We want a folding crop-spraying drone for contractors and larger farms, sold through dealers who also do the repairs. It should carry 16 kg, so 16 litres of spray with some room for foam, on a 52 V supply. With its battery in and its tank empty it should weigh 22 kg. Thrust should be at least 1.5 times the full take-off weight. It sprays at 6 m/s from 2 m above the crop and must cover a swath of at least 4 m, at anything from 1.5 to 4 L/min, with a drop size the pilot can change in flight. One charge should empty a full tank at 3 L/min and land with a quarter left.

It travels in the back of a pickup between fields, so folded, with its blades on, it has to fit in 1,200 x 800 x 700 mm. One person in gloves must be able to unfold it, change the battery and lift out the tank without tools. The filler has to take a 60 mm spout. Everything gets sprayed with chemicals and hosed down in the evening, and dealers must be able to change a single blade, motor or arm with hand tools.

We expect to build 200 a year. It's a mid-priced machine: cost matters, but a drone that is down in spraying season costs us the dealer. We're a machining and assembly shop. We can't lay up composites, and each mould we pay for has to earn its keep at that volume.

The designer's answer:

## What 16 litres asks of the aircraft

My parts count comes to about 25 kg dry, against the 22 kg wanted, so I size everything for 41 kg at take-off. Each of four rotors then hovers on 41 × 9.81 / 4 = 101 N. I design for 1.8 times that, 181 N. At the longer arm, 557 mm from hinge pin to rotor, this is 101 N m at the hinge.

The other hard cases are a full tank (18 kg with its fittings) bouncing on a rough landing, and daily washing.

## Four rotors, folded flat along the sides

| Choice | Taken | Alternative | Why it loses |
|---|---|---|---|
| Rotors | four of 968 mm | six of 790 mm | Same disc area and hover power, but half as many hinges, controllers and leads again |
| Folding | level, along the sides | downward | An arm with its lamp reaches 619 mm from the pin. The hinge would have to rise from 316 mm to above that, and the top from 595 to about 900 mm |
| Tank | one, through the middle | two at the sides | The folded arms need that space |

Four rotors cannot survive the loss of a motor. Whether the buyer takes that, and the clear ground it asks for, stays open until he answers. Nobody may be under it: the flight controller must stop all four when one fails, and keep inside a fence with a ceiling of 10 m. At worst the other three first throw the empty aircraft outward and up, at about 45°, with their full 3 × 181 N for about 0.8 s: 0.3 s until the stop, the rest as they run down (estimate). That adds 0.8 × 543 / 25 × 0.71 = 12.3 m/s each way. It is then 10 m out and 12 m up, and moves outward at 6 + 12.3 = 18.3 m/s and upward at 12.3 − 0.8 × 9.81 = 4.5 m/s. It lands (4.5 + √(4.5² + 2 × 9.81 × 12)) / 9.81 = 2.1 s later, 10 + 18.3 × 2.1 = 48 m away. So the ground must be clear of people within the fence and for 60 m around it, and the stop must be timed on a tethered aircraft first.

The rear arms fold forward on the outside and the front arms backward on the inside, so the rear ones open first. All blades fold forward. Folded size is about 1,075 × 705 × 595 mm. Open, the closest rotor axes are 1,223 mm apart, which leaves 255 mm between blade tips.

The centre of the four rotors is 27 mm aft of the frame's datum. The tank's upper part is centred at 15 mm and its sump at 44 mm, so the trim hardly moves as it empties. The battery stands behind it, most of the electronics in front. A battery 2.3 kg lighter, 174 mm behind the rotors' centre, moves the balance 2.3 × 174 / 38 = 11 mm forward at take-off; the front rotors then hover on about 95 N, still under 101 N.

## An arm that folds but does not rattle

On the hinge pin alone, 101 N m over two plastic bushes 38 mm apart would put 2.7 kN on each. So the pin only guides the fold. In flight, two half shells close round the arm tube, and a hand-turned sleeve with an M48 × 3 thread and a coned mouth wedges them tight. Seven turns move it 21 mm and free the joint. That its nylon keeps this grip, wet and shaken, isn't shown: stress and creep must be worked out, and a catch added if friction won't hold it.

The arm is stock 40 × 38 mm carbon tube, which its supplier cuts and drills, since we cannot make it. Its section modulus is 1,165 mm³. At the socket's mouth, 474 mm from the rotor, 181 N gives 74 MPa; the order must ask for 450 MPa, which its line in the model doesn't yet. With E = 80 GPa the tip rises about 3 mm in hover, reckoned from the hinge pin. A 40 × 1.5 mm aluminium tube would be stiffer, but four would weigh 1.14 kg instead of 0.44.

The hinge roots sit between a deck and floors 50 mm apart. The moment becomes about 2 kN in each plate, or 0.5 kN on each of four M5 screws. Two 30 mm tubes join front and rear, and their bores carry the leads.

## Rotors and spray drives

| Axis | Needed | Available |
|---|---|---|
| Rotor, hover at 41 kg | 4.9 N m at 2,340 rpm (estimate) | 5.2 N m rated |
| Rotor, 1.8 g | 8.9 N m at 3,140 rpm (estimate) | 9.5 N m peak |
| Spray disc, 1 L/min at 13,000 rpm | 0.0167 kg/s × 58 m/s × 0.043 m = 0.042 N m, plus drag | 0.085 N m rated |
| Pump, two | 2 L/min each | 5 L/min each |

The motors drive the propellers directly, each on two 6001 bearings, whose rating of about 5 kN is far above 181 N. Each blade turns on its own bolt between a hub and an upper bar, so it can be replaced singly. Disc springs hold it folded with about 0.6 N m, and its spin straightens it.

A spinning disc under each motor spreads the liquid at the arm tips, and its speed sets the drop size. Fixed nozzles would tie drop size to flow.

## A tank that lifts out

The tank hangs by its shoulder on the deck, with 1.5 mm of play in four corner guides. Two spring bolts hold it down. In a 3 g bounce, 530 N with its leverage puts an estimated 355 N on each bolt. The battery drops into two flared guides onto a plug with floating contacts and has one latch.

## Materials and processes at 200 a year

| Pieces | Material | Process, and what it asks |
|---|---|---|
| Deck, floors | aluminium 6061-T6, 3 mm | laser; windows save mass, pin and dowel holes reamed together |
| Hinge roots, knuckles | 6061-T6 | turned, then milled to half shells; one shape serves both hands |
| Motor clamps | 6063-T6 | sawn from an extrusion, so one constant section |
| Controller boxes | 6061-T6 | milled; they are also heat sinks |
| Propeller hubs, bars | 7075-T6 | milled from plate |
| Blades, lock sleeves, leg sockets, atomiser brackets | PA6-GF30 | injection moulded; threads and seats cut afterwards |
| Hood | ABS | injection moulded; shut-off faces lean 4° from the draw |
| Tank | HDPE | rotomoulded; 3 mm wall, round corners |
| Filler cap; its dish | PP | moulded; turned |
| Spray discs, covers | acetal | injection moulded |
| Board cases, tank and battery guides | PA12 | powder printed; too few for moulds |
| Skid legs, runners | 6063-T6 tube | bent; sawn |

Frameless motors, controllers, pumps, battery, radars, latches and arm tubes are bought.

## Leads and hoses across the hinges

The power board sits at the rear, under the battery plug. Leads for the front arms run forward through the side tubes' 27 mm bores. At each hinge the power lead, atomiser lead and 8 mm hose cross the split in an open loop, with rubber bushes at the edges. Inside the arm, power runs above the centre line and liquid below it. Both boards lie in gasketed cases.

## Building and repairing it

The frame is built on the deck, then the electronics, pumps and skids go on. Each arm is finished on the bench with motor and atomiser, pinned to its root and plugged in. Tank and battery follow, and blades come last, once the motors' directions are checked. A dealer changes an arm by undoing its sleeve and one pin, unplugging its leads in the power case and its hose at the pump, and drawing them out of the frame. For a front arm, the other leads and the hose in its side tube come out first, to let the lead's plug pass.

## Check against the brief

| Target | Verdict |
|---|---|
| 16 kg, 16 L plus foam | To be tested; about 18 L to the lip expected |
| 52 V | Met: 14 cells, 51.8 V |
| 22 kg dry | **Missed**: about 25 kg, partly the aluminium. 3 kg must go: 6.5 × (1 − 14.1 / 22) = 2.3 kg by a battery nearer 10.6 / 0.75 = 14.1 Ah, which costs peak current, and 0.7 kg from the plates and the milled arm parts together, since the plates weigh only about 1.5 kg |
| Thrust 1.5 × weight | To be tested; 1.8 expected with the 22 Ah battery, which takes 260 A. One of 14.1 Ah at the same 15C gives 212 A, 12 of them for discs and pumps, so about 1.6 at 38 kg; whether 1.5 is left when its voltage sags must be measured before it is chosen |
| 1.5 to 4 L/min | To be tested; pumps and twin meter cover the range by their ratings, but an even split among four discs at 1.5 L/min is unproven |
| 4 m swath, drop size | To be tested |
| Tank emptied on one charge | To be tested; in 5.3 min the rotors' 108 A use 9.6 of 22 Ah, and pumps and discs about 1 more. A battery of 14.1 Ah leaves just the quarter, so the flight out, turns and return must live on what the emptying tank saves. The flight controller turns home only at 25 %; that mark must rise if it is to land with a quarter |
| Spraying at 6 m/s | To be tested; blade roots decide |
| Folded size | Met: 1,075 × 705 × 595 mm, within 1,200 × 800 × 700 mm |
| No tools, gloves | No tools: met. Gloves: to be tested. The battery latch's knob is as wide as the tank latches', 18 mm, since 6 mm is too little for a glove, but it widens only along the pack, which leaves a finger just 20 mm behind it. The level sensor's plug hangs in front of the tank on a 150 mm lead, since on the sensor itself it would sit 114 mm back under the tank |
| 60 mm spout | Met: the strainer is 72 mm inside at its foot |
| Wash-down | To be tested; the motors' bearings are listed as plain 6001 and must first become sealed ones |
| Dealer repairs | Met with hand tools: blades, motors and arms are screwed on. A front arm is slow, since its side tube must be cleared of other leads first |
| Middle price | Not costed, nor whether each mould pays. The hood's, tank's and cap's make only 200 pieces a year, so they must be costed against other processes before they are ordered |

Weak spots, all still open:

- The motors hover within 6 % of their continuous rating with a full tank. Their heat on the hottest day must be worked out; if it is too much, they need longer stators.
- The nylon blade roots bend once a turn in forward flight. I expect them near their fatigue limit at 10 m/s, and a broken blade is thrown. So the flight controller must cap transits too at 6 m/s. Since a headwind of 4 m/s already makes that 10, a fatigue test must clear the roots for 6 m/s plus the strongest wind the handbook will allow before it flies near people, and for more before the cap is raised. If they fail it, their 5.8 mm necks must grow thicker.
- A bounce harder than 3 g may dent the tank's latch ledges, which would then need wider bolts.
- The clips that hold the folded arms may let go at about 1.6 g when wet. A strap round arms and blades must back them up; the model has none.
- Rotors may be turned by hand only with the arms open, since a folded rear hub can brush a front blade. The strap must keep them from turning on the road.

Before its first flight near people, the flight controller's stop, fence and speed cap must be set, the stop timed, and the lock sleeves' grip and the blade roots proven. The weight holds up the series: the smaller battery's sag has to be measured, and the plates and milled arm parts worked out again for 0.7 kg less. The model that follows has neither yet.

design.py (build123d, millimetres) builds the pieces and their assembly, and ends with product, the parts list, where each made piece names the folder of its shop programs. Its other words: bodies: what moves as one, the first standing still; joins: how the copies of a body hold; joints: a tree, each at 0 in the pose drawn; stops: copies that meet at the end of a range; cables: drawn only; order: each copy with the way it comes from, and how far; show: about six seconds of the product at work; carries: the load of its use; yearly: how many are made in a year; spec: the ratings, loads, sizes and flows of such a product; drives: what moves each axis; tools: tool points with their payload; balances: it walks, flies, swims or balances. Part 1 of 4:

FILE: design.py
"""Folding crop-spraying quadcopter, arms and blades folded. The nose points to -x; the aircraft's left side is -y."""

import functools
import math

from build123d import *


# ---- Screw holes
CLEAR = {3: 3.4, 4: 4.5, 5: 5.5, 6: 6.6}
PITCH = {3: 0.5, 4: 0.7, 5: 0.8, 6: 1.0}

# ---- Frame: a deck and two floors, with hinge roots and cross members between them
ARM_Z = 316
BAY_H = 50
PLATE_T = 3
DECK_UNDER, FLOOR_TOP = ARM_Z + BAY_H / 2, ARM_Z - BAY_H / 2
DECK_TOP, FLOOR_UNDER = DECK_UNDER + PLATE_T, FLOOR_TOP - PLATE_T
NOSE_X, TAIL_X, FRONT_FLOOR_END = -366, 386, -176
PLATE_R, WINDOW_R = 6, 4
BEAM_D, BEAM_WALL, BEAM_Y, BEAM_PROUD = 30, 1.5, 156, 2
FRAME_HALF, TAIL_HALF = 181, 100
CROSS_W, CROSS_WALL, CROSS_HALF = 20, 1.5, 112
CROSS_X = (-215, 273)
CROSS_BOLT_Y = (-100, 100)
CROSS_WINDOW_Y, CROSS_WINDOW_D = (-72, -36, 0, 36, 72), 30
BOLT_SLEEVE, BOLT_SLEEVE_HOLE = (8, 5.2, BAY_H), 8.1
BEAM_CLAMP_L, BEAM_CLAMP_D, BEAM_SEAT, BEAM_SLIT = 32, 35, 30.05, 3
BEAM_POST, BEAM_POST_Y, BEAM_NOTCH = (10, 9), 19, (18, 6.5)  # the clamp's posts: length, width; the notch between them: height of its floor, radius
BEAM_L = CROSS_X[1] - CROSS_X[0] + BEAM_CLAMP_L + 2 * BEAM_PROUD
RAIL_Y = 152
SADDLE_X, SADDLE_T, SADDLE_D, SADDLE_SCREW, SADDLE_TAP = (-15, 68, 78), 6, 38, 6, 6.5
TANK_WINDOW = (-46, 135, 136)  # x from, x to, half width
GUIDE_LEG, GUIDE_H, GUIDE_FLANGE, GUIDE_SCREW, GUIDE_LEAD = 24, 20, (9, 3.2), (5, 16), (1.3, 5)  # the tank's corner guides
GUIDE_GAP, TANK_PLAY = 0.2, 1.5  # guide to deck, and guide to tank
LATCH_TAIL, TANK_LATCH_Z, TANK_LATCH_SCREW = 16, 282, 12  # the width of the front saddles' tails; the height of the tank's latches on them; their screws, above and below
TANK_LATCH_CASE, TANK_LATCH_LUG = (14, 40), (8, 10)  # the case: square, length; its lugs: thickness, width
TANK_BOLT, TANK_BOLT_REACH, TANK_LATCH_TRAVEL = 10, 12, 15  # the bolt's square, and how far it reaches into the tank's groove
TANK_KNOB = (18, 8, 16)  # diameter, neck, length
DECK_WINDOWS = [(-260, -236, -134, 134), (-196, -130, 86, 138), (-196, -130, -138, -86), (-196, -130, -70, 70), (-120, -56, -137, 137),
                (-340, -274, -28, 28), (-322, -270, 48, 112), (-318, -274, -112, -48), (298, 346, 100, 146), (298, 346, -146, -100), (-226, -206, -70, 70),
                (127, 150, -98, 98)]  # the last leaves two stubs between tank and battery
FRONT_FLOOR_WINDOWS = [(-292, -248, -18, 18), (-334, -278, 32, 72), (-334, -278, -72, -32), (-350, -300, -11, 11), (-231, -196, -18, 18), (-229, -184, 33, 79), (-229, -184, -79, -33)]
REAR_FLOOR_WINDOWS = [(286, 374, -76, 76)]

# ---- Arm hinges, in hinge axes: u along the open arm, v toward the fold, w along the pin
FRONT, REAR, LEFT, RIGHT = -1, 1, -1, 1
ARMS = {"front left": (FRONT, LEFT), "front right": (FRONT, RIGHT), "rear left": (REAR, LEFT), "rear right": (REAR, RIGHT)}
PIN_AT = {FRONT: (-311, 207), REAR: (322, 253)}
SWEEP = {FRONT: 28, REAR: 32}  # of the open arm from the cross axis; it centres the rotors on the aircraft's weight
FOLD = {FRONT: 119.4, REAR: 120.6}
ARM_L = {FRONT: 535, REAR: 557}  # pin to rotor axis
MOTOR_LEAN = 3.5  # about the arm, forward in flight; the flight controller's mixer is set from the four axes as they stand, and its level is trimmed by their mean tilt
TUBE_D, TUBE_START, SOCKET_D = 40, 2, 40.1
TUBE_BORE, ROOT_WAY = 38, 37  # the bore of stock 40 x 38 carbon tube, and the leads' way through the root
PIN_V, PIN_D, PIN_GRIP, PIN_THREAD_L = 25, 6, 60, 9.5
PIN_WASHER, WAVE_T, WAVE_GAP = (12, 6.4, 1.6), 0.5, 0.8  # a wave washer is drawn flat, and presses in its gap
STUB_D, LOCK_PITCH = 48, 3
ROOT_FLANGES, ROOT_WAIST_D = ((-63, -51), (-30, -18)), 41
ROOT_SCREWS = [((a + b) / 2, v) for a, b in ROOT_FLANGES for v in (-18, 18)]
ROOT_DOWELS, DOWEL_D, DOWEL_L, DOWEL_DEPTH = [((a + b) / 2, v) for (a, b), v in zip(ROOT_FLANGES, (10, -10))], 4, 8, 5.5
INNER_DOWEL, OUTER_DOWEL = ROOT_DOWELS
DOWEL_SLOT = (5, 4.05)  # length, width
ROOT_TAP = 10.5
CRADLE, THREAD_START = (-10, 58), 63.5  # the lock thread's groove passes this u on the fold side, on root and knuckle alike
LOCK_RELIEF, RIDGE_DEPTH, RIDGE_ROOT = (42, 46.5), 1.85, 0.6
LOCK_CONE, CONE_SLOPE = (35, 37.5), 0.2  # the land behind the sleeve's seat, and the seat's rise
SPLIT_GAP = 0.2
LUG_R, LUG_END = 8, 12
KNUCKLE_END, KNUCKLE_NECK_D, KNUCKLE_RIVET = 83.4, 46, 24
BUSH_D, BUSH_BORE, BUSH_L, BUSH_FLANGE_D, BUSH_FLANGE_T = 8, 6.1, 10, 14, 0.9
SLEEVE_L, SLEEVE_D, SLEEVE_RIB_D, SLEEVE_RIBS, SLEEVE_NECK, SLEEVE_COLLAR = 50, 53, 57, 24, 3, (46, 3)
SLEEVE_LOCKED, SLEEVE_TURNS, SLEEVE_OFF = 38, 7, 16  # turns to free the cradle, and to leave the thread
SEAL_BORE, SEAL_CORD = 39, 2
RIVET_HOLE = 4.1
CLIP_X, CLIP_W, CLIP_RING, CLIP_WEB = -150, 18, 4, 5
CLIP_JAWS = [(BEAM_D, 6.5, 118), (TUBE_D, 7.5, 123)]  # for the side beam and for the rear arm: seat, wall, wrap each way

# ---- Motor unit, in motor axes: x outward along the arm, z up the rotor axis, from the tube's centre line
CLAMP_HALF, CLAMP_D, SADDLE_HALF, CLAMP_SLIT, CLAMP_LUG = 40, 45, 21, 4, 7
CLAMP_FOOT = (-36, -33, 26)  # z from, z to, half width
CLAMP_SLOTS, CLAMP_SLOT = (-22, 24), (26, 6)
CLAMP_NOTCH = ((-15, 27), 15, 17)  # between the two posts that carry the box: x, half width left, z from
PINCH_X, PINCH_Z = (-29, -6, 17), -27
RIVET_X, LAMP_SCREW_X = (-6, 10), 35.5
BOX_X, BOX_HALF, BOX_Z, BOX_WALL, BOX_FLOOR, BOX_R = (-68, 56), 36, (23, 43), 1.5, 2, 4
BOX_SCREWS = [(x, y) for x in (-34, 34) for y in (-17.5, 17.5)]
BOX_TAP, LID_TAP, LID_T = 7.1, 8, 3
LID_SCREWS = [(x, y) for x in (BOX_X[0] + 5, BOX_X[1] - 5) for y in (-31, 31)]
LID_TOP = BOX_Z[1] + LID_T
LEAD_HOLE, HOSE_HOLE, SPINNER_HOLE = (-27, 18), (26, 10), (6, 10)  # x, diameter; each passes its lead's plugs
PHASE_AT, PHASE_PITCH, PHASE_LEAD_D, PHASE_SLOT, LID_BORE = (-32, 21), 6, 3.5, (22, 9), 24  # where the motor's three leads pass the lid
PHASE_LEADS = [PHASE_AT[1] + k * PHASE_PITCH for k in (-1, 0, 1)]
PHASE_LOOPS, PHASE_SOCKETS, PHASE_Z = (-54.5, -58.5, -62.5), (-9, -17, -25), 30.5  # x of each lead's loop in the box, y of its socket, their height
PHASE_PIN, PHASE_SLEEVE = (5.5, 8), (7.5, 14)  # a bullet plug: diameter and length of its pin and of its insulating sleeve
PORT_COVER, COVER_LIMITER = (11, 9), (5, 3.2, 4)
ESC, ESC_SCREWS = (-8, 45, 31, 14), [(6, -27), (6, 27)]  # x from, x to, half width, height
MOTOR_D, BELL_Z, BELL_TOP_D, BELL_PAD_D = 104, (76, 79, 81, 83, 86, 89), 92, 42
YOKE_Z, YOKE_BORE, MAGNET_BORE, POLES = 50, 100, 96.8, 42
VENTS, VENT_R, VENT_W, VENT_SPAN = 20, 48, 5, 8
STATOR_D, STACK_Z, SLOTS = 96, (55, 75), 36
BASE_D, BASE_T, BASE_PCD, BASE_TUBE_D, BASE_TOP = 56, 5, 46, 34, 78.5
BEARING = (12, 28, 8)  # 6001
BEARING_Z = (LID_TOP, 69)
SHAFT_SEAT_D, SHAFT_HEAD_D, SHAFT_HEAD_H, SHAFT_BORE, CLIP_GROOVE = 14, 18, 2, (6, 36), (10, 1.25)
HUB_T, HUB_PILOT, HUB_BORE, HUB_PCD, HUB_END_D, BLADE_PIVOT = 7, 18.1, 12, 30, 24, 39
WASHER_D, WASHER_T, ROOT_T, ROOT_D, BLADE_BUSH_D = 20, 2, 9, 30, 10
BAR_T, BAR_RIB_T, BAR_W, BAR_RIB_W = 3, 2, 16, 12
HUB_TOP = BELL_Z[-1] + HUB_T
BLADE_Z = HUB_TOP + WASHER_T + ROOT_T / 2
DISC_SPRING, DISC_SPRING_FREE, DISC_SPRING_FITTED = (20, 10.2, 0.5), 1.15, 0.8  # outside, bore, thickness; heights
BAR_Z = HUB_TOP + 2 * WASHER_T + ROOT_T + 2 * DISC_SPRING_FITTED
BLADE_TOE = {FRONT: (0, 3), REAR: (1.5, 1.5)}  # inner and outer blade, toward each other
# Blade stations: distance from the pivot, leading edge (y, z), trailing edge (y, z), thickness.
BLADE_ROWS = [(8, 12, 0, -12, 0, 5.8), (22, 15, 1, -15, 1, 5.8), (40, 18, 5, -21, -1, 5.8), (62, 21, 10, -34, -10, 5.4), (88, 24, 13, -43, -17, 4.8), (125, 27, 15, -43, -15, 4.5),
              (168, 28, 15, -39, -11, 4.5), (230, 24, 12, -33, -6, 4), (300, 19, 10, -27, -1, 3.5), (370, 14, 9, -21, 3, 3), (418, 9, 9, -17, 5, 2.5), (445, 2, 8, -13, 6, 2)]
EDGE_LAND, ROOT_GROOVE = 1, (7.5, 13.2, 2.7)  # the groove that cores the root out from below: radii, depth
ROOT_CROWN, ROOT_FILLETS = 1, (2.7, 1, 2)  # the fall of the root's top from the washer to the rim; fillets in the groove, inside and outside, and under the neck
CUFF_FULLNESS, CUFF_L = 0.8, 50  # the edges thicken toward the root: their share of the section's thickness at the pivot, and where that runs out
BLADE_SWING = {"toe": 8.5, "leading": 147, "trailing": 121}  # to the other blade; from straight out to the prop bar, and to the bell
LAMP_D, LAMP_L, LAMP_SPIGOT = 43, 22, 9

# ---- Atomiser, in motor axes
STALK_X, STALK_D, STALK_BORE, STALK_THREAD = -6, 50, 47, (48, 1, 9)
BRACKET_HALF, BRACKET_T, BRACKET_WALL, BRACKET_TOP_R, BRACKET_NOSE_R = 29, 3, 2.5, 28, 10
BRACKET_SCREWS = [(x, y) for x in (-34, 34) for y in (-21, 21)]
BRACKET_FILLET, FLANGE_FILLET, SPIGOT_ROOF = 1.4, 0.8, 41.6  # radii on both sides of its floor, and under its flange; the bore of its spigot at the floor
BRACKET_DRAIN, GLAND_BOSS, SPINNER_LEAD_D = 11, (15, 8), 3.5  # the hole round the hose; the boss that lifts the lead's grommet off the floor; the lead
STALK_TOP, STALK_SEAM, STALK_FOOT = -68, -122, -213
SPIGOT_L, SPIGOT_D, SPIGOT_BORE, STALK_SCREWS = 12, 48, 42, 4
BREATHER_Z, BREATHER_TURN, BREATHER_D, BREATHER_HOLE = -112, 45, 11, 6
HOUSING_FLOOR, SEAL_D, SPINNER_PCD = 4, 14, 25
WEEP_D, WEEP_PCD = 3, 44  # two drains beside the motor, on the line of the lean
SPINNER_D, SPINNER_L, SPINNER_SHAFT = 42, 34, 6
COVER_NECK_D, COVER_D, COVER_DROP, COVER_T = 37, 78, 11, 2
COVER_FILLETS = (1.2, 0.7)  # at the foot of its neck, and under its roof, clear of the screws' heads
HOSE_R, FEED_Z, FEED_BOSS, FEED_TOP = HOSE_HOLE[0] - STALK_X, -218.5, (10, 19, 8.5), -203  # the boss: radii, width
DISC_Z, DISC_D, DISC_T, DISC_TEETH, DISC_VANES, TOOTH_H, DISC_HUB_H = -232, 86, 2.5, 60, 24, 6, 5

# ---- Skids
SKID_D, SKID_WALL, SKID_Y, SKID_BEND, SPLAY = 22, 1.5, 205, 58, 17.5
LEG_X, RUNNER_L = (-290.4, 319.6), 426
FOOT_D, FOOT_BORE, FOOT_L = 30, 21, 54
SKID_MID = sum(LEG_X) / 2
LEG_SLANT = (FLOOR_UNDER - FOOT_D / 2) / math.cos(math.radians(SPLAY))
LEG_Y = SKID_Y - LEG_SLANT * math.sin(math.radians(SPLAY))
LEG_SHORT, LEG_PIN, LEG_TOE = 8, 22, (LEG_X[1] - LEG_X[0] - RUNNER_L) / 2
PLUG_L, PLUG_D, PLUG_BORE, PLUG_COLLAR = 26, 18.9, 15, 2
COLLAR_D, COLLAR_L, SOCKET_SEAT, SOCKET_T, SOCKET_EAR = 30, 34, 22.1, 5, 7.5
SOCKET_BOLTS = [(-23, 0), (0, 24), (23, 0), (0, -34.5)]  # along the aircraft and inboard; at the front the last is one of the hinge root's screws
SOCKET_RIB, SOCKET_LIMITER = (7.5, 2.6, 32), (8, 5.3, SOCKET_T)  # the ribs: distance from the middle, thickness, reach

# ---- Hood. Stations: x, crown height, then (half width, height) of the top crease, the waist crease and the shoulder
HOOD_ROWS = [(-426, 403, (68, 397), (72, 350), (78, 335)), (-414, 413, (71, 403), (80, 355), (90, 340)), (-405, 420, (74, 408), (96, 364), (110, 348)), (-396, 427, (77, 414), (113, 375), (129, 360)),
             (-380, 437, (82, 424), (121, 388), (138, 374)), (-355, 451, (89, 437), (124, 399), (143, 387)), (-320, 467, (97, 452), (126, 407), (146.5, 397)), (-275, 483, (105, 465), (128, 414), (148.5, 404)),
             (-225, 493, (111, 472), (128, 420), (150, 409)), (-170, 498, (115, 474), (129, 426), (151.5, 415)), (-120, 494, (117, 471), (130.5, 429), (153, 418)), (-70, 485, (119, 465), (132, 431), (154.5, 420))]
# Nose levels: z, x on the centre line, (x, half width) of the face's edge, x of the cheek at HOOD_REACH
NOSE_ROWS = [(270, -386, (-381, 48), -330), (310, -401, (-393, 60), -356), (360, -418, (-406, 88), -392), (405, -420, (-410, 76), -400), (450, -414, (-408, 60), -396), (510, -396, (-394, 40), -380)]
HOOD_WALL, HOOD_REACH, HOOD_CREASE_R, NOSE_R, HOOD_TUCK, HOOD_REAR = 2.5, 170, 5, 4, 0.995, -122
NOSE_INNER_R = 10  # inside, between the nose's face and its cheeks
HOOD_DRAW, SHUT_OFF = 15, 4  # the core leaves aft, and down by this angle; faces where the mould shuts lean from that draw
SKIRT_Z, SKIRT_END, CHIN, CHIN_R, CHIN_X = 283, -337, (62, 311), 8, -385  # the notch under the chin: half width at CHIN_X, top
NOSE_VENT = (-420, 342, 8)  # x ahead of the nose, z, diameter
HOOD_SCREWS = [(x, y) for x in (-262, -150) for y in (-158, 158)]
HOOD_TAB, TAB_LAND, AERIAL_NOTCH = (12, 3), 1, (12, 5)  # the notch: diameter, height of its centre
MAST_AT, MAST_H, ANTENNA_D, ANTENNA_H = (-12, 0), 30, 25, 59
INSERT, MAST_LIMITER = (12.6, 10, 12), (8, 5.3, 8)  # outside, bore, length
WHIPS, WHIP_L, WHIP_STUD, WHIP_BEAD = [(301, -153), (306, -178)], 160, 8, 6  # the radio's aerials

# ---- Tank, parted on the plane of its neck and handle
TANK_X, TANK_WALL = 37, 3
TOP_X, TOP_HALF, TOP_SIDE_Z, TOP_CROWN_Z, TOP_CORNER_R, TOP_END_R, SHOULDER_R = (-106, 136), 154, 497, 526, 36, 30, 7
SUMP_X, SUMP_HALF, SUMP_Z, SUMP_CORNER_R, SUMP_END_R = (-42, 131), 132, 105, 34, 16
# Recesses (x, half width, z) that stiffen the broad walls and bring the tank to 16 L with room for foam
FRONT_RECESS, REAR_RECESSES, RECESS_R, RECESS_EDGE_R = ((-150, -50), 94, (300, 464)), [((88, 180), 92, (368, 470)), ((78, 180), 96, (146, 324))], 20, 6
GROOVE_END, GROOVE_DEPTH, GROOVE_H, GROOVE_R, GROOVE_GAP = 12, 17, 24, 3, 1.5  # for the latches: its aft end; the gap lies under the bolt
LITRE_Z, TICK_Y, TICK_L, TICK_W, TICK_H = {12: 416, 13: 435, 14: 455, 15: 472, 16: 487}, -102, (10, 22), 2, 0.5  # on the back; the long tick is the full load
NECK_BEAD = (30, 150, 85, 2.5)  # the thread's tail: depth, angle from, sweep, radius
NECK_AT, NECK_LEAN, NECK_D, NECK_BORE, NECK_THREAD = (-124, 571), 14, 120, 108, (3, 17)
RING_H, RING_SPIGOT, FILLER_D, NECK_EDGE_R, NECK_BLEND, HANDLE_BLEND = 19, 4, 88, 6, 12, 5
NECK_ROWS = [(27, 56, 0), (35, 56, 1), (45, 58, 4), (55, 64, 11), (69, 72, 21), (107, 76, 32)]  # depth, radius, shift inboard
HANDLE_W, HANDLE_R = 38, 7
HANDLE_OUT = [(151, 460), (148, 520), (136, 578), (45, 591), (-30, 575), (-90, 536)]
HANDLE_IN = [(-90, 505), (-46, 505), (-42, 549), (45, 568), (113, 558), (120, 520), (80, 480)]
TANK_FEET, TANK_FOOT = [(x, y) for x in (-8, 97) for y in (-79, 79)], (36, 29, 55)
OUTLET_X, OUTLET_D, OUTLET_BOSS, OUTLET_SEAT = 22, 16, (36, 16), (21, 1.55)
SENSOR_X = 72
CAP_SKIRT, CAP_WALL, CAP_RIBS, CAP_RIB_D, CAP_R, GASKET_T, VENT_D = 15, 2.8, 44, 132, 5, 3, 8
VENT_BORE, VENT_WINDOW, VENT_L = 6, 5, 16  # the breather: its bore, its side windows, its length under the dish
CAP_SEAT, DISH_T, DISH_RIM, DISH_FLOOR = 2.1, 2, 11, -4  # heights over the neck, and the dish's wall
DISH_D, DISH_BEAD_D, DISH_WELL = 116, 109, (102, 92)

# ---- Battery, electronics, pumps and radars
BATTERY = (106, 206, 106, 412)  # length, width, bottom, top
BATTERY_X, BATTERY_BAY, BATTERY_LEDGE = 201, (112, 216), (25, 115.5, 20)  # the ledge: half length, half width, height
GRIP, GRIP_BAR = (120, 36), (24, 10)  # the opening for a gloved hand, and the bar over it: width, height
SLIDE_WALL, SLIDE_DROP, SLIDE_RETURN, SLIDE_LIP, SLIDE_SCREW = 3, 90, 22, (5, 9), (41, 124)  # the lip: flare, height
SLIDE_END_FLARE = (3, 1)  # fore and aft, inside and outside, which keeps the lips 5 from the tank
SLIDE_WINDOW = (38, (-74, -18))  # half length, z
BATTERY_WINDOW = (BATTERY_X - BATTERY_BAY[0] / 2 - SLIDE_WALL - 0.5, BATTERY_X + BATTERY_BAY[0] / 2 + SLIDE_WALL + 0.5, BATTERY_BAY[1] / 2 + SLIDE_WALL + 0.5)
SHEET_T, SHEET_R = 2, 2
DOCK_X, DOCK, DOCK_FLANGE, DOCK_SCREW_Y, DOCK_PLAY = 306, (20, 44, 28), (30, 76, 8), 31, 1.2
CONTACT_BLADE, CONTACT_ROOT, CONTACT_POCKET = (12, 2, 18), 7, (15, 8)  # width, thickness, free length; the pocket of each fork in the plug
DATA_PIN, DATA_PIN_X, DATA_POCKET = (2, 11), 4, 6.5  # the pack's CAN pair: diameter and free length, distance from the middle, pocket in the plug
LATCH_Y, LATCH_SCREW, LATCH_TRAVEL = 117.5, (15, 26), 8
LATCH_Z, LATCH_BEVEL = (4.5, 13.5), (-7, 0.5)  # the bolt's underside and top; its bevel, from the tip to 2.5 outside the pack's ledge
# Sealed cases for the boards: inside x and half width, z, the lid's screws, the board's screws
CASE_WALL, CASE_R, CASE_RIM, CASE_RIM_T, CASE_EAR_D, LID_BOSS_H = 1.5, 3, 5.5, 3.4, 9, 7.5
BOSS_D, BOSS_H, PILOT_HOLE, BOARD_T = 7, 7, 2.3, 1.6
FOAM_W, FOAM_T, FOAM_SEAT, ENTRY_T, ENTRY_H = 3.5, 2, 1.4, 4, 16
POWER_BOARD, POWER_BOARD_X, POWER_HOLES = (76, 110), 334, [(x, y) for x in (-33, 33) for y in (-33, 33)]
HUB_BOARD, HUB_BOARD_X, HUB_HOLES = (56, 142), -163, [(x, y) for x in (-23, 23) for y in (-66, 66)]
POWER_CASE = dict(x=(294, 374), half=86, z=(FLOOR_TOP + 0.5, DECK_TOP + CASE_RIM_T), screws=[(x, y) for x in (287, 381) for y in (-78, -30, 30, 78)], bosses=[(POWER_BOARD_X + x, y) for x, y in POWER_HOLES])
HUB_CASE = dict(x=(-216, -133), half=73, z=(DECK_TOP, DECK_TOP + 29), screws=[(x, y) for x in (-223, -126) for y in (-62, 0, 62)], bosses=[(HUB_BOARD_X + x, y) for x, y in HUB_HOLES])
HUB_LUGS = [(x, y) for x in (-204, -145) for y in (-82, 82)]
HATCH_WINDOW = (POWER_CASE["x"][0] - CASE_WALL - 0.5, POWER_CASE["x"][1] + CASE_WALL + 0.5, POWER_CASE["half"] + CASE_WALL + 0.5)
HATCH_TOP = POWER_CASE["z"][1] + SHEET_T
POWER_TOP, HUB_TOP_Z = (case["z"][0] + BOSS_H + BOARD_T for case in (POWER_CASE, HUB_CASE))
POWER_PLUG_Z, HUB_PLUG_Z = POWER_TOP + 5, HUB_TOP_Z + 4
# Sockets and the leads' ways into the cases: distance from the board's middle along its edge, and the lead's diameter
POWER_SOCKETS = {"signal": (-31, 3.5), ("atomiser", FRONT): (-25, SPINNER_LEAD_D), FRONT: (-12.5, 7), REAR: (12.5, 7), ("atomiser", REAR): (25, SPINNER_LEAD_D), "feed": (31, 4)}
HUB_SOCKETS = {"flight": (-57, 4), "left pump": (-45, 4), "height": (-32, 4), "obstacle": (-20, 4), "pilot": (-3, 5), "meter": (15, 3), "level": (26, 3), "camera": (34, 3), "right pump": (45, 4), "spray": (57, 4)}
POWER_ENTRY_L, HUB_ENTRY_L = 73, 128
MAIN_LEADS, MAIN_LEAD_HOLE = (28, 12), 4.4  # on the power board
SIGNAL_SOCKET, SOCKET_ROW, ATOMISER_SOCKETS, THROTTLE_SOCKETS = (-34, 18), 20.5, {FRONT: -22.5, REAR: -0.5}, {FRONT: -12, REAR: 10}  # upright on the power board
PILOT_X, PILOT, PILOT_SCREWS = -312, (88, 62, 26), (36, 36)
RADIO_AT, RADIO, RADIO_SCREW = (-296, -76), (48, 36, 16), 29
CAMERA_X, CAMERA_SCREW_Y = -358, 34
PUMP_X, PUMP_Y, PUMP_DROP, PUMP_D = -252, 56, 35, 52
PUMP_PORTS, PUMP_SCREWS = [(-8, 8), (10, -8)], [(x, y) for x in (-12, 64) for y in (-31, 31)]
METER_AT, METER_SCREW_Y, METER_T = (-232, 202), 12, 2
RADAR_HALF, RADAR_SCREWS = 33, [(x, y) for x in (-340, -308) for y in (-18, 18)]
CHEEK = [(-376, 283), (-376, 250), (-350, 250), (-346, 192), (-326, 192), (-297, 254), (-297, 283)]
CHEEK_CORNERS, CHEEK_FLANGE = [0, 3, 3, 3, 3, 3, 0], 11
CHEEK_HOLES, CHEEK_SLOT = [(-313, 258, 13), (-318, 242, 12)], ((-324, 228), (-331, 211), 8)  # the slot: both centres, width
CHEEK_SCREWS = [(-369, 256), (-369, 268), (-342, 200), (-343, 240)]


def polar(radius, degrees):
    return radius * math.cos(math.radians(degrees)), radius * math.sin(math.radians(degrees))


def circle_of(count, diameter, start=45):
    return [polar(diameter / 2, start + 360 * k / count) for k in range(count)]


def corner(before, at, after, radius):
    """Where an arc of that radius leaves the first side, its middle, and where it meets the second."""
    back, on = (before - at).normalized(), (after - at).normalized()
    half = math.radians(back.get_angle(on)) / 2
    return at + back * radius / math.tan(half), at + (back + on).normalized() * radius * (1 / math.sin(half) - 1), at + on * radius / math.tan(half)


def outline(points, plane=Plane.XY, radius=0):
    """A face through the points, its corners rounded by one radius or by a radius each."""
    points = [Vector(p) for p in points]
    radii = radius if isinstance(radius, list) else [radius] * len(points)
    turns = [corner(points[k - 1], p, points[(k + 1) % len(points)], r) if r else (p, p, p) for k, (p, r) in enumerate(zip(points, radii))]
    edges = [Edge.make_three_point_arc(*turn) for turn, r in zip(turns, radii) if r]
    edges += [Edge.make_line(a[2], b[0]) for a, b in zip(turns, turns[1:] + turns[:1])]
    face = Face(Wire(edges))
    return plane * (face if face.normal_at().Z > 0 else -face)


def turned(profile, axis=Axis.Z, mode=Mode.ADD):
    """Revolves (radius, height) points about Z or X."""
    face = outline(profile, Plane.XZ) if axis == Axis.Z else outline([(h, r) for r, h in profile])
    revolve(face, axis, mode=mode)


def rod(at, along, diameter, length, mode=Mode.ADD):
    add(Solid.make_cylinder(diameter / 2, length, Plane(at, z_dir=along)), mode=mode)


def hole(at, along, diameter, depth):
    rod(at, along, diameter, depth, Mode.SUBTRACT)


def tapped(at, along, size, depth):
    """A blind thread, drilled three pitches deeper."""
    hole(at, along, size, depth)
    hole(at, along, size - PITCH[size], depth + 3 * PITCH[size])


def block(x, y, z, radius=0, about=Axis.Z, mode=Mode.ADD):
    """A box between pairs of coordinates, with its edges along one axis rounded."""
    box = Solid.make_box(x[1] - x[0], y[1] - y[0], z[1] - z[0], Plane((x[0], y[0], z[0])))
    add(box.fillet(radius, box.edges().filter_by(about)) if radius else box, mode=mode)


def both(half):
    return -half, half


def mirrored(half):
    """A whole outline from its half at positive y."""
    return half + [(x, -y) for x, y in reversed(half)]


UP, DOWN = (0, 0, 1), (0, 0, -1)


# ---- Where the arms stand

def sense(arm):
    """1 where the arm folds anticlockwise, seen from above."""
    end, side = ARMS[arm]
    return end * side


def pin_point(arm):
    end, side = ARMS[arm]
    return Vector(PIN_AT[end][0], side * PIN_AT[end][1], ARM_Z)


def arm_place(arm, folded=1):
    """Upright axes on the arm's centre line, abreast of the pin. folded=0 gives the open arm, in line with its root."""
    end, side = ARMS[arm]
    heading = side * (90 - end * SWEEP[end]) + folded * sense(arm) * FOLD[end]
    return Pos(pin_point(arm)) * Rot(0, 0, heading) * Pos(0, -sense(arm) * PIN_V, 0)


def hinge_place(arm, folded=0):
    """Hinge axes: the same pieces serve both hands, turned over."""
    return arm_place(arm, folded) * Rot(0 if sense(arm) > 0 else 180, 0, 0)


def motor_place(arm):
    end, side = ARMS[arm]
    return arm_place(arm) * Pos(ARM_L[end], 0, 0) * Rot(-side * MOTOR_LEAN, 0, 0)


def spot(place, x=0, y=0, z=0):
    return (place * Pos(x, y, z)).position


def way(place, x=0, y=0, z=0):
    return spot(place, x, y, z) - place.position


def plan(arm, u, v):
    """A point of the hinge, seen from above."""
    return tuple(spot(hinge_place(arm), u, v))[:2]


def arms_at(end):
    return [arm for arm in ARMS if ARMS[arm][0] == end]


# ---- Hood

def hood_section(row, inset):
    x, crown, top, waist, shoulder = row
    side = [top, waist, shoulder, (shoulder[0] * HOOD_TUCK, NOSE_ROWS[0][0] - 5)]
    with BuildSketch(Plane.YZ.offset(x + inset * (x < SKIRT_END))) as section:
        with BuildLine():
            ThreePointArc((-top[0], top[1]), (0, crown), top)
            Polyline(*side, *[(-y, z) for y, z in reversed(side)])
        make_face()
        fillet(section.vertices().filter_by(lambda v: v.Y > NOSE_ROWS[0][0]), HOOD_CREASE_R)
        if inset:
            offset(amount=-inset, kind=Kind.INTERSECTION)
    return section.sketch


def nose_section(row, inset):
    z, middle, (edge_x, edge_y), cheek = row
    side = [(edge_x + inset, edge_y), (cheek + inset, HOOD_REACH), (HOOD_REAR + 10 + inset, HOOD_REACH)]
    with BuildSketch(Plane.XY.offset(z)) as section:
        with BuildLine():
            ThreePointArc((edge_x + inset, -edge_y), (middle + inset, 0), side[0])
            Polyline(*mirrored(side))
        make_face()
        if inset:
            fillet(section.vertices().sort_by(Axis.X)[:2], NOSE_INNER_R)
    return section.sketch


@functools.cache
def hood_body(inset=0):
    """The crowned back with its two creases a side, cut off by the nose's face and cheeks."""
    with BuildPart() as body:
        loft([hood_section(row, inset) for row in HOOD_ROWS])
        loft([nose_section(row, inset) for row in NOSE_ROWS], mode=Mode.INTERSECT)
        fillet([e for e in body.edges(Select.NEW) if e.center().X < SKIRT_END and e.bounding_box().max.Z > SKIRT_Z], NOSE_R - inset)
    return body.part


def hood_tab(x, reach, land=TAB_LAND):
    """Across the hood, for two screws; its tail slopes along the draw, down to a land."""
    width, thick = HOOD_TAB
    tail = width / 2 + (thick - land) / math.tan(math.radians(HOOD_DRAW - SHUT_OFF))
    end = [(x + tail, DECK_TOP)] + [(x + tail, DECK_TOP + land)] * bool(land)
    section = outline([(x - width / 2, DECK_TOP), *end, (x + width / 2, DECK_TOP + thick), (x - width / 2, DECK_TOP + thick)], Plane.XZ)
    return extrude(section, reach, both=True, mode=Mode.PRIVATE)


def hood_outside():
    with BuildPart() as outside:
        add(hood_body())
        for x, y in HOOD_SCREWS[1::2]:
            add(hood_tab(x, y + HOOD_TAB[0] / 2))
    return outside.part


def chin_section(x, radius):
    """The notch narrows toward the front, so that the mould shuts on its sides at an angle."""
    half = CHIN[0] + (x - CHIN_X) * math.tan(math.radians(SHUT_OFF))
    return outline([(-half, 250), (half, 250), (half, CHIN[1]), (-half, CHIN[1])], Plane.YZ.offset(x), [0, 0, radius, radius])


def hood_core(chin_radius=CHIN_R):
    """The hollow, the stepped lower edge, and the notch under the chin where the camera looks out."""
    with BuildPart() as core:
        add(hood_body(HOOD_WALL))
        extrude(outline([(-600, 100), (-600, SKIRT_Z), (SKIRT_END - 4, SKIRT_Z), (SKIRT_END, DECK_TOP), (HOOD_REAR, DECK_TOP), (HOOD_REAR, 700), (100, 700), (100, 100)], Plane.XZ), 250, both=True)
        loft([chin_section(x, chin_radius) for x in (-600, SKIRT_END - 20)], ruled=True)
    return core.part


HOOD_AXES = Rot(0, -HOOD_DRAW, 0)
HOOD_HOLES = ([((*p, DECK_TOP), UP, CLEAR[3], HOOD_TAB[1]) for p in HOOD_SCREWS] + [((NOSE_VENT[0], 0, NOSE_VENT[1]), (1, 0, 0), NOSE_VENT[2], 16)]
              + [(spot(arm_place(arm, 0), -45, 0, DECK_TOP + AERIAL_NOTCH[1] - ARM_Z), way(arm_place(arm, 0), -1), AERIAL_NOTCH[0], 26) for arm in arms_at(FRONT)])


def make_hood():
    """X is the draw of its mould."""
    outside, core = hood_outside(), hood_core()
    with BuildPart() as hood:
        add(HOOD_AXES * outside)
        add(HOOD_AXES * core, mode=Mode.SUBTRACT)
        for at, along, diameter, depth in HOOD_HOLES:
            hole(spot(HOOD_AXES, *at), way(HOOD_AXES, *along), diameter, depth)
    return hood.part


# ---- Tank

def neck_place():
    return Pos(TANK_X, *NECK_AT) * Rot(NECK_LEAN, 0, 0)


def tank_top(inset):
    half, side = TOP_HALF - inset, TOP_SIDE_Z - inset
    with BuildPart() as top:
        with BuildSketch(Plane.YZ.offset(TOP_X[0] + inset)) as section:
            with BuildLine():
                ThreePointArc((-half, side), (0, TOP_CROWN_Z - inset), (half, side))
                Polyline((half, side), (half, DECK_TOP + inset), (-half, DECK_TOP + inset), (-half, side))
            make_face()
            fillet(section.vertices().group_by(Axis.Y)[-1], TOP_CORNER_R - inset)
        extrude(amount=TOP_X[1] - TOP_X[0] - 2 * inset)
        fillet([e for e in top.edges() if e.bounding_box().size.X < 1 and e.center().Z > DECK_TOP + 10], TOP_END_R - inset)
        fillet(top.edges().group_by(Axis.Z)[0], SHOULDER_R - inset)
    return top.part


def tank_sump(inset):
    half = SUMP_HALF - inset
    corners = [(-half, SUMP_Z + inset), (half, SUMP_Z + inset), (half, DECK_TOP + 40), (-half, DECK_TOP + 40)]
    with BuildPart() as sump:
        extrude(outline(corners, Plane.YZ.offset(SUMP_X[0] + inset), [SUMP_CORNER_R - inset] * 2 + [0, 0]), SUMP_X[1] - SUMP_X[0] - 2 * inset, dir=(1, 0, 0))
        fillet([e for e in sump.edges() if e.bounding_box().size.X < 1 and e.center().Z < DECK_TOP], SUMP_END_R - inset)
    return sump.part


def tank_handle(inset):
    radii = [0, 200, 28, 200, 200, 0, 0, 0, 12, 170, 16, 20, 0]
    band = outline(HANDLE_OUT + HANDLE_IN, Plane.YZ.offset(TANK_X), radii)
    with BuildPart() as handle:
        extrude(offset(band, -inset, kind=Kind.INTERSECTION, mode=Mode.PRIVATE) if inset else band, HANDLE_W / 2 - inset, both=True)
        fillet([e for e in handle.edges() if e.bounding_box().size.X < 1], HANDLE_R - inset)
    return handle.part


def tank_neck(inset):
    """A flat-topped throat that flares inboard into the crown."""
    throat, radius, _ = NECK_ROWS[0]
    stub = [(0, -RING_H - inset), (radius - inset, -RING_H - inset), (radius - inset, -throat), (0, -throat)]
    with BuildPart() as neck:
        loft([Face(Wire.make_circle(r - inset, Plane((0, shift, -depth - inset / 2 * (depth > throat))))) for depth, r, shift in NECK_ROWS])
        revolve(outline(stub, Plane.XZ, [0, NECK_EDGE_R - inset, 0, 0]), Axis.Z)
    return neck_place() * neck.part


def tank_shoulder(inset):
    """Inside, the wall turns the corner from the sump to the shoulder on a bevel."""
    sections = [outline([(SUMP_X[0] + inset - out, y) for y in both(SUMP_HALF - inset + out)] + [(SUMP_X[1] - inset + out, y) for y in both(inset - SUMP_HALF - out)],
                        Plane.XY.offset(DECK_TOP + inset + rise), SUMP_END_R - inset + out) for out, rise in ((-0.5, -2.4), (2.1, 0.2))]
    return loft(sections, mode=Mode.PRIVATE)


def tank_recess(x, half, z, inset, radius=RECESS_R):
    with BuildPart() as recess:
        block((x[0] - inset, x[1] + inset), both(half + inset), (z[0] - inset, z[1] + inset))
        fillet(recess.edges(), radius + inset)
    return recess.part


def tank_groove(side, inset):
    """Its level floor is the ledge that a latch holds down. It runs out at the front, the way that half of the mould draws"""
    ledge = TANK_LATCH_Z - TANK_BOLT / 2 - GROOVE_GAP
    return Pos(0, side * SUMP_HALF, 0) * tank_recess((TOP_X[0], GROOVE_END), GROOVE_DEPTH, (ledge, ledge + GROOVE_H), inset, GROOVE_R)


def neck_bead():
    depth, start, sweep, radius = NECK_BEAD
    with BuildPart() as bead:
        with BuildSketch(Plane.XZ):
            with Locations((NECK_ROWS[0][1] - 0.5, -depth)):
                Circle(radius)
        revolve(axis=Axis.Z, revolution_arc=sweep)
        fillet(bead.faces().filter_by(GeomType.PLANE).edges(), radius - 0.5)
    return neck_place() * Rot(0, 0, start) * bead.part


def litre_ticks():
    skin = tank_top(-TICK_H)
    with BuildPart() as ticks:
        for litres, z in LITRE_Z.items():
            block((TOP_X[1] - 10, TOP_X[1] + 1), (TICK_Y - TICK_L[litres == max(LITRE_Z)], TICK_Y), (z - TICK_W / 2, z + TICK_W / 2))
        add(skin, mode=Mode.INTERSECT)
    return ticks.part.solids()


@functools.cache
def tank_body(inset=0):
    top, neck, handle, sump = (lobe(inset) for lobe in (tank_top, tank_neck, tank_handle, tank_sump))
    front, *rear = (tank_recess(*recess, inset) for recess in (FRONT_RECESS, *REAR_RECESSES))
    bead, ticks, grooves = neck_bead(), litre_ticks(), [tank_groove(side, inset) for side in (LEFT, RIGHT)]
    with BuildPart() as body:
        add(top)
        for lobe, blend in ((neck, NECK_BLEND), (handle, HANDLE_BLEND)):
            add(lobe)
            fillet(body.edges(Select.NEW), blend + inset)
        add(front, mode=Mode.SUBTRACT)
        fillet(body.edges(Select.NEW), RECESS_EDGE_R - inset)
        add(sump)
        for recess in rear + grooves:
            add(recess, mode=Mode.SUBTRACT)
            fillet(body.edges(Select.NEW), RECESS_EDGE_R - inset)
        if inset:
            add(tank_shoulder(inset))
        else:
            add([bead, *ticks])
    return body.part


def make_tank():
    outside, inside = tank_body(), tank_body(TANK_WALL)
    with BuildPart() as tank:
        add(outside)
        add(inside, mode=Mode.SUBTRACT)
        hole(spot(neck_place(), z=1 - RING_H), way(neck_place(), z=-1), FILLER_D, TANK_WALL + 2)
        for x in (OUTLET_X, SENSOR_X):
            hole((x, 0, SUMP_Z - 1), UP, OUTLET_D, TANK_WALL + 2)
    return tank.part


RING_OUTSIDE = [(NECK_D / 2 - 1.5, 0), (NECK_D / 2, -1.5), (NECK_D / 2, -RING_H), (FILLER_D / 2 - 0.1, -RING_H), (FILLER_D / 2 - 0.1, -RING_H - RING_SPIGOT)]
RING_INSIDE = [(NECK_BORE / 2, 0), (NECK_BORE / 2, -6), (FILLER_D / 2 - 3, -17), (FILLER_D / 2 - 3, -RING_H - RING_SPIGOT)]


def make_neck_ring():
    """Spin-welded on the throat; it carries the cap's M120 x 3 thread"""
    with BuildPart() as neck_ring:
        turned(RING_OUTSIDE + RING_INSIDE[::-1])
    return neck_ring.part


# ---- Blades

def blade_section(row, hand):
    """A cambered section with a small land at each edge, which grows toward the root."""
    x, lead_y, lead_z, trail_y, trail_z, thick = row
    full = CUFF_FULLNESS * max(0, 1 - x / CUFF_L)

    def skin(share, side):
        shape = ((0, 0), (0.1, 0.7), (0.3, 1), (0.6, 0.78), (0.85, 0.36), (1, 0))
        return [(hand * (lead_y + (trail_y - lead_y) * f), lead_z + (trail_z - lead_z) * f + side * (EDGE_LAND / 2 + share * (thick - EDGE_LAND) * (h + full * (1 - h)))) for f, h in shape]

    upper, lower = skin(0.7, 1), skin(0.3, -1)
    with BuildSketch(Plane.YZ.offset(x)) as section:
        with BuildLine():
            Spline(*upper)
            Line(upper[-1], lower[-1])
            Spline(*lower[::-1])
            Line(lower[0], upper[0])
        make_face()
    return section.sketch


def make_blade(hand):
    """hand 1 turns anticlockwise, seen from above. In forward flight the root bends once a turn, so the neck runs into it at full thickness and without a notch."""
    half, rim, (inner, outer, depth), (inner_r, outer_r, neck_r) = ROOT_T / 2, ROOT_D / 2, ROOT_GROOVE, ROOT_FILLETS
    groove = [(inner, -half), (outer, -half), (outer - 0.2, depth - half), (inner + 0.2, depth - half)]
    with BuildPart() as blade:
        loft([blade_section(row, hand) for row in BLADE_ROWS])
        turned([(0, -half), (rim - 0.2, -half), (rim, 0), (rim - 0.2, half - ROOT_CROWN), (WASHER_D / 2, half), (0, half)])
        fillet([e for e in blade.edges(Select.NEW) if e.center().Z < -EDGE_LAND], neck_r)
        block((-ROOT_D, 0.15 - rim), both(ROOT_D), both(ROOT_T), mode=Mode.SUBTRACT)  # a flat for the gate
        revolve(outline(groove, Plane.XZ, [0, 0, outer_r, inner_r]), Axis.Z, mode=Mode.SUBTRACT)
        hole((0, 0, -half), UP, BLADE_BUSH_D + 0.2, ROOT_T)
    return blade.part


def make_ccw_blade():
    return make_blade(1)


def make_cw_blade():
    return make_blade(-1)


CAP_FLANGE = CAP_SEAT + DISH_T
DISH_UNDER = [(DISH_WELL[1] / 2 + 1.5, DISH_FLOOR - DISH_T), (DISH_WELL[1] / 2 + 4.5, CAP_SEAT), (DISH_D / 2, CAP_SEAT)]

DISH_BEAD = [(DISH_BEAD_D / 2 - 1.2, DISH_RIM), (DISH_BEAD_D / 2, DISH_RIM - 1.2), (DISH_BEAD_D / 2, CAP_FLANGE), (DISH_D / 2, CAP_FLANGE)]
DISH_INSIDE = [(DISH_WELL[0] / 2 + 0.8, DISH_RIM), (DISH_WELL[0] / 2 - 0.4, DISH_RIM - 1.2), (DISH_WELL[1] / 2, DISH_FLOOR)]


def make_tank_cap():
    """A ribbed ring nut with a round shoulder, which presses the dish on its gasket."""
    outer, top, bore = NECK_D / 2 + CAP_WALL, CAP_FLANGE + CAP_WALL + 0.7, DISH_BEAD_D / 2 - 0.1
    section = [(bore, CAP_FLANGE), (NECK_D / 2, CAP_FLANGE), (NECK_D / 2, -CAP_SKIRT), (outer + 0.4, -CAP_SKIRT), (outer, top), (bore, top)]
    with BuildPart() as cap:
        revolve(outline(section, Plane.XZ, [0, 0, 0, 0, CAP_R, 0]), Axis.Z)
        with BuildSketch(Plane.XY.offset(-CAP_SKIRT)):
            with PolarLocations((outer + CAP_RIB_D / 2) / 2 - 0.75, CAP_RIBS):
                Rectangle(CAP_RIB_D / 2 - outer + 1.5, 3.4)
        extrude(amount=CAP_SKIRT + CAP_SEAT, taper=1)
    return cap.part


def make_cap_dish():
    with BuildPart() as dish:
        turned([(VENT_D / 2, DISH_FLOOR - DISH_T)] + DISH_UNDER + DISH_BEAD[::-1] + DISH_INSIDE + [(VENT_D / 2, DISH_FLOOR)])
    return dish.part


def ring(outside, bore, height):
    with BuildPart() as part:
        turned([(bore / 2, 0), (outside / 2, 0), (outside / 2, height), (bore / 2, height)])
    return part.part


def make_cap_gasket():
    """Closed-cell foam, wedged behind the cap's thread: 70 N from a hand's 2 N m squeeze it by three tenths"""
    return ring(NECK_D + 0.4, NECK_BORE + 1, GASKET_T)


def make_tank_foot():
    """A hollow cone, spin-welded under the tank by its rim."""
    top, tip, height = TANK_FOOT[0] / 2, TANK_FOOT[1] / 2, TANK_FOOT[2]
    with BuildPart() as foot:
        turned([(0, -height), (tip - 2, -height), (tip, -height + 2), (top, 0), (top - TANK_WALL, 0), (tip - TANK_WALL + 0.2, -height + TANK_WALL), (0, -height + TANK_WALL)])
    return foot.part


def make_outlet_boss():
    """Spin-welded under the sump; M16 x 1.5 for the strainer elbow or the level sensor, and a seat for its O-ring"""
    diameter, height = OUTLET_BOSS
    with BuildPart() as boss:
        turned([(OUTLET_D / 2, 0), (diameter / 2, 0), (diameter / 2, -3), (diameter / 2 - 5, -3), (diameter / 2 - 5, -height), (OUTLET_D / 2, -height)])
        hole((0, 0, -height), UP, *OUTLET_SEAT)
    return boss.part


# ---- Frame

def ear(end):
    """The plate's edge round one hinge root and its pin, on the right side, from the outer face to the inner."""
    arm = arms_at(end)[1]
    inner, outer = ROOT_FLANGES[0][0], ROOT_FLANGES[1][1]
    corners = [(inner, -25), (outer + 2, -25), (outer + 2, 5), (10, 16), (10, PIN_V + 10), (-10, PIN_V + 10), (outer - 8, 25), (inner + 2, 25)]
    return [plan(arm, u, v) for u, v in corners]


def nose_edge():
    return [(NOSE_X, 56), (SKIRT_END - 3, 100)] + ear(FRONT)[:-1] + [(CROSS_X[0] - 55, FRAME_HALF - 5), (CROSS_X[0] + CROSS_W / 2, FRAME_HALF)]


def tail_edge():
    return [(CROSS_X[1] - CROSS_W / 2, FRAME_HALF), (CROSS_X[1] + 20, FRAME_HALF)] + ear(REAR)[:0:-1] + [(TAIL_X - 26, FRAME_HALF - 9), (TAIL_X, TAIL_HALF)]


def on_roots(end, points):
    return [plan(arm, u, v) for arm in arms_at(end) for u, v in points]


def beam_bolts(end):
    return [(CROSS_X[end > 0], side * BEAM_Y + dy) for side in (LEFT, RIGHT) for dy in both(BEAM_POST_Y)]


def frame_holes(end):
    return [(*p, CLEAR[5]) for p in on_roots(end, ROOT_SCREWS) + [(CROSS_X[end > 0], y) for y in CROSS_BOLT_Y]] + [(*p, CLEAR[4]) for p in beam_bolts(end)]


def reamed_holes(end, arms):
    """Both hinge pins and these arms' outer dowels are reamed in one jig, so that each root lies true to its pin."""
    return [(*p, PIN_D) for p in on_roots(end, [(0, PIN_V)])] + [(*plan(arm, *OUTER_DOWEL), DOWEL_D) for arm in arms]


def deck_slot(arm):
    """The outer dowel places a root on the deck. The inner one clocks it, in a slot that points at the outer, so that their distance may scatter"""
    (x, y), (to_x, to_y) = plan(arm, *INNER_DOWEL), plan(arm, *OUTER_DOWEL)
    return x, y, math.degrees(math.atan2(to_y - y, to_x - x))


def floor_slot(arm):
    """Each root has one dowel below. The left root's places the floor, and the right root's clocks it, in a slot across the aircraft"""
    return *plan(arm, *OUTER_DOWEL), 90


def socket_nuts(end):
    """The leg sockets' bolts that go through the floor into a nut."""
    return [(LEG_X[end > 0] + dx, side * (LEG_Y - dy)) for side in (LEFT, RIGHT) for dx, dy in (SOCKET_BOLTS if end == REAR else SOCKET_BOLTS[:-1])]


SADDLE_SCREWS = [(x, side * (BEAM_Y + SADDLE_SCREW)) for side in (LEFT, RIGHT) for x in SADDLE_X]
SLIDE_SCREWS = [(BATTERY_X + dx, y) for y in both(SLIDE_SCREW[1]) for dx in both(SLIDE_SCREW[0])]
PILOT_AT = [(PILOT_X + dx, dy) for dx in both(PILOT_SCREWS[0]) for dy in both(PILOT_SCREWS[1])]
RADIO_SCREWS = [(RADIO_AT[0] + dx, RADIO_AT[1]) for dx in both(RADIO_SCREW)]
GUIDES = [Pos(TANK_WINDOW[i], j * TANK_WINDOW[2], DECK_UNDER) * Rot(0, 0, 90 * k) for k, (i, j) in enumerate(((0, LEFT), (1, LEFT), (1, RIGHT), (0, RIGHT)))]
GUIDE_HOLES = [(-GUIDE_SCREW[0], GUIDE_SCREW[1]), (GUIDE_SCREW[1], -GUIDE_SCREW[0])]
GUIDE_SCREWS = [tuple(spot(place, *p))[:2] for place in GUIDES for p in GUIDE_HOLES]
DOCK_SCREWS = [(DOCK_X, y) for y in both(DOCK_SCREW_Y)]
LATCH_SCREWS = [(BATTERY_X + dx, LATCH_Y + LATCH_SCREW[1]) for dx in both(LATCH_SCREW[0])]
CAMERA_SCREWS = [(CAMERA_X, y) for y in both(CAMERA_SCREW_Y)]
METER_SCREWS = [(METER_AT[0] - 8, y) for y in both(METER_SCREW_Y)]
PUMP_SCREWS_AT = [(PUMP_X + dx, side * PUMP_Y + dy) for side in (LEFT, RIGHT) for dx, dy in PUMP_SCREWS]

# Each plate: its edge, windows, cut holes (x, y, diameter), M3 tapped holes, reamed holes (x, y, diameter) and milled dowel slots (x, y, heading)
DECK = dict(
    edge=mirrored(nose_edge() + [(-142, RAIL_Y + 14), (-122, RAIL_Y)]
                  + [(x + dx, RAIL_Y + dy) for a, b in ((SADDLE_X[0], SADDLE_X[0]), SADDLE_X[1:]) for x, dx, dy in ((a, -20, 0), (a, -7, 16), (b, 7, 16), (b, 20, 0))]
                  + [(CROSS_X[1] - 35, RAIL_Y)] + tail_edge()),
    windows=DECK_WINDOWS + [(*w[:2], -w[2], w[2]) for w in (TANK_WINDOW, BATTERY_WINDOW, HATCH_WINDOW)],
    holes=frame_holes(FRONT) + frame_holes(REAR) + [(*p, CLEAR[3]) for p in SADDLE_SCREWS] + [(*p, 7) for p in CAMERA_SCREWS],
    taps=HOOD_SCREWS + SLIDE_SCREWS + GUIDE_SCREWS + PILOT_AT + RADIO_SCREWS + POWER_CASE["screws"] + LATCH_SCREWS + HUB_LUGS,
    pins=reamed_holes(FRONT, arms_at(FRONT)) + reamed_holes(REAR, arms_at(REAR)),
    slots=[deck_slot(arm) for arm in ARMS])
FRONT_FLOOR = dict(
    edge=mirrored(nose_edge() + [(FRONT_FLOOR_END, 96)]),
    windows=FRONT_FLOOR_WINDOWS,
    holes=frame_holes(FRONT) + [(*p, CLEAR[5]) for p in socket_nuts(FRONT)] + [(PUMP_X + dx, side * (PUMP_Y + dy), 12) for side in (LEFT, RIGHT) for dx, dy in PUMP_PORTS],
    taps=RADAR_SCREWS + CAMERA_SCREWS + METER_SCREWS + PUMP_SCREWS_AT,
    pins=reamed_holes(FRONT, ["front left"]),
    slots=[floor_slot("front right")])
REAR_FLOOR = dict(
    edge=mirrored(tail_edge()),
    windows=REAR_FLOOR_WINDOWS,
    holes=frame_holes(REAR) + [(*p, CLEAR[5]) for p in socket_nuts(REAR)] + [(*p, CLEAR[6]) for p in WHIPS],
    taps=[],
    pins=reamed_holes(REAR, ["rear left"]),
    slots=[floor_slot("rear right")])


def plate_blank(plate):
    """The plate as the laser leaves it."""
    windows = [outline([(x0, y0), (x1, y0), (x1, y1), (x0, y1)], radius=WINDOW_R) for x0, x1, y0, y1 in plate["windows"]]
    holes = [Face(Wire.make_circle(diameter / 2, Plane((x, y, 0)))) for x, y, diameter in plate["holes"]]
    with BuildSketch() as blank:
        add(outline(plate["edge"], radius=PLATE_R))
        add(windows + holes, mode=Mode.SUBTRACT)
    return blank.sketch


def dowel_slots(plate):
    with BuildSketch() as slots:
        for x, y, heading in plate["slots"]:
            with Locations((x, y)):
                SlotOverall(*DOWEL_SLOT, rotation=heading)
    return slots.sketch


def make_plate(plate):
    """Its edges are broken 0.3 on both faces."""
    blank, slots = plate_blank(plate), dowel_slots(plate)
    with BuildPart() as part:
        extrude(blank, PLATE_T, dir=UP)
        extrude(slots, PLATE_T, dir=UP, mode=Mode.SUBTRACT)
        for x, y, diameter in [(*p, 3) for p in plate["taps"]] + plate["pins"]:
            hole((x, y, 0), UP, diameter, PLATE_T)
    return part.part


def make_deck():
    return make_plate(DECK)


def make_front_floor():
    return make_plate(FRONT_FLOOR)


def make_rear_floor():
    return make_plate(REAR_FLOOR)


def make_bolt_sleeve():
    """Keeps the frame bolt from crushing the box"""
    return ring(*BOLT_SLEEVE)


def make_cross_member():
    """A box section across the frame, between deck and floor"""
    with BuildPart() as member:
        block(both(CROSS_W / 2), both(CROSS_HALF), both(BAY_H / 2))
        block(both(CROSS_W / 2 - CROSS_WALL), both(CROSS_HALF), both(BAY_H / 2 - CROSS_WALL), mode=Mode.SUBTRACT)
        for y in CROSS_WINDOW_Y:
            hole((-CROSS_W / 2, y, 0), (1, 0, 0), CROSS_WINDOW_D, CROSS_W)
        for y in CROSS_BOLT_Y:
            hole((0, y, -BAY_H / 2), UP, BOLT_SLEEVE_HOLE, BAY_H)
    return member.part


def make_side_beam():
    with BuildPart() as beam:
        turned([(BEAM_D / 2 - BEAM_WALL, -BEAM_L / 2), (BEAM_D / 2, -BEAM_L / 2), (BEAM_D / 2, BEAM_L / 2), (BEAM_D / 2 - BEAM_WALL, BEAM_L / 2)], Axis.X)
    return beam.part


def beam_posts():
    """Two posts from floor to deck, and the web between them."""
    inner, outer, top, (floor, radius) = BEAM_POST_Y - BEAM_POST[1] / 2, BEAM_POST_Y + BEAM_POST[1] / 2, BAY_H / 2, BEAM_NOTCH
    upper = [(-outer, top), (-inner, top), (-inner, floor), (inner, floor), (inner, top), (outer, top)]
    return outline(mirrored(upper), radius=[0, 0, radius, radius, 0, 0] * 2)


def make_beam_clamp():
    """A slit collar about Z between two posts. The bolt down the slit post squeezes it on the side beam, whose bore stays free"""
    with BuildPart() as clamp:
        extrude(beam_posts(), BEAM_POST[0] / 2, both=True)
        Cylinder(BEAM_CLAMP_D / 2, BEAM_CLAMP_L)
        Hole(BEAM_SEAT / 2)
        block((0, BAY_H), both(BEAM_SLIT / 2), both(BEAM_CLAMP_L), mode=Mode.SUBTRACT)
        for x in both(BEAM_POST_Y):
            hole((x, -BAY_H / 2, 0), (0, 1, 0), CLEAR[4], BAY_H)
    return clamp.part


def saddle_blank():
    with BuildSketch() as blank:
        Circle(SADDLE_D / 2)
        with Locations((0, BAY_H / 4)):
            Rectangle(24, BAY_H / 2)
        fillet(blank.vertices().filter_by(lambda v: v.Y > 5), 2)
        Circle(BEAM_D / 2 + 0.1, mode=Mode.SUBTRACT)
    return blank.sketch


def make_beam_saddle():
    """A ring bonded on the side beam that props the deck under the tank's shoulder."""
    with BuildPart() as saddle:
        extrude(saddle_blank(), SADDLE_T, dir=UP)
        tapped((SADDLE_SCREW, BAY_H / 2, SADDLE_T / 2), (0, -1, 0), 3, SADDLE_TAP)
    return saddle.part


LATCH_TAPS = [(0, TANK_LATCH_Z + dz - ARM_Z) for dz in both(TANK_LATCH_SCREW)]


def latch_saddle_blank():
    saddle, drop = saddle_blank(), -LATCH_TAPS[0][1]
    with BuildSketch() as blank:
        with Locations((0, -drop / 2)):
            SlotCenterToCenter(drop, LATCH_TAIL, rotation=90)
        Circle(SADDLE_D / 2 - 1, mode=Mode.SUBTRACT)
        add(saddle)
        fillet(blank.vertices().filter_by(lambda v: -SADDLE_D / 2 < v.Y < 0 and abs(abs(v.X) - LATCH_TAIL / 2) < 0.01), SADDLE_T)
    return blank.sketch


def make_latch_saddle():
    """The front saddle of each side, with a tail under the beam for the tank's latch. Its flat and screw at the deck keep it from turning"""
    blank = latch_saddle_blank()
    with BuildPart() as saddle:
        extrude(blank, SADDLE_T, dir=UP)
        tapped((SADDLE_SCREW, BAY_H / 2, SADDLE_T / 2), (0, -1, 0), 3, SADDLE_TAP)
        for x, y in LATCH_TAPS:
            hole((x, y, 0), UP, 4, SADDLE_T)
    return saddle.part
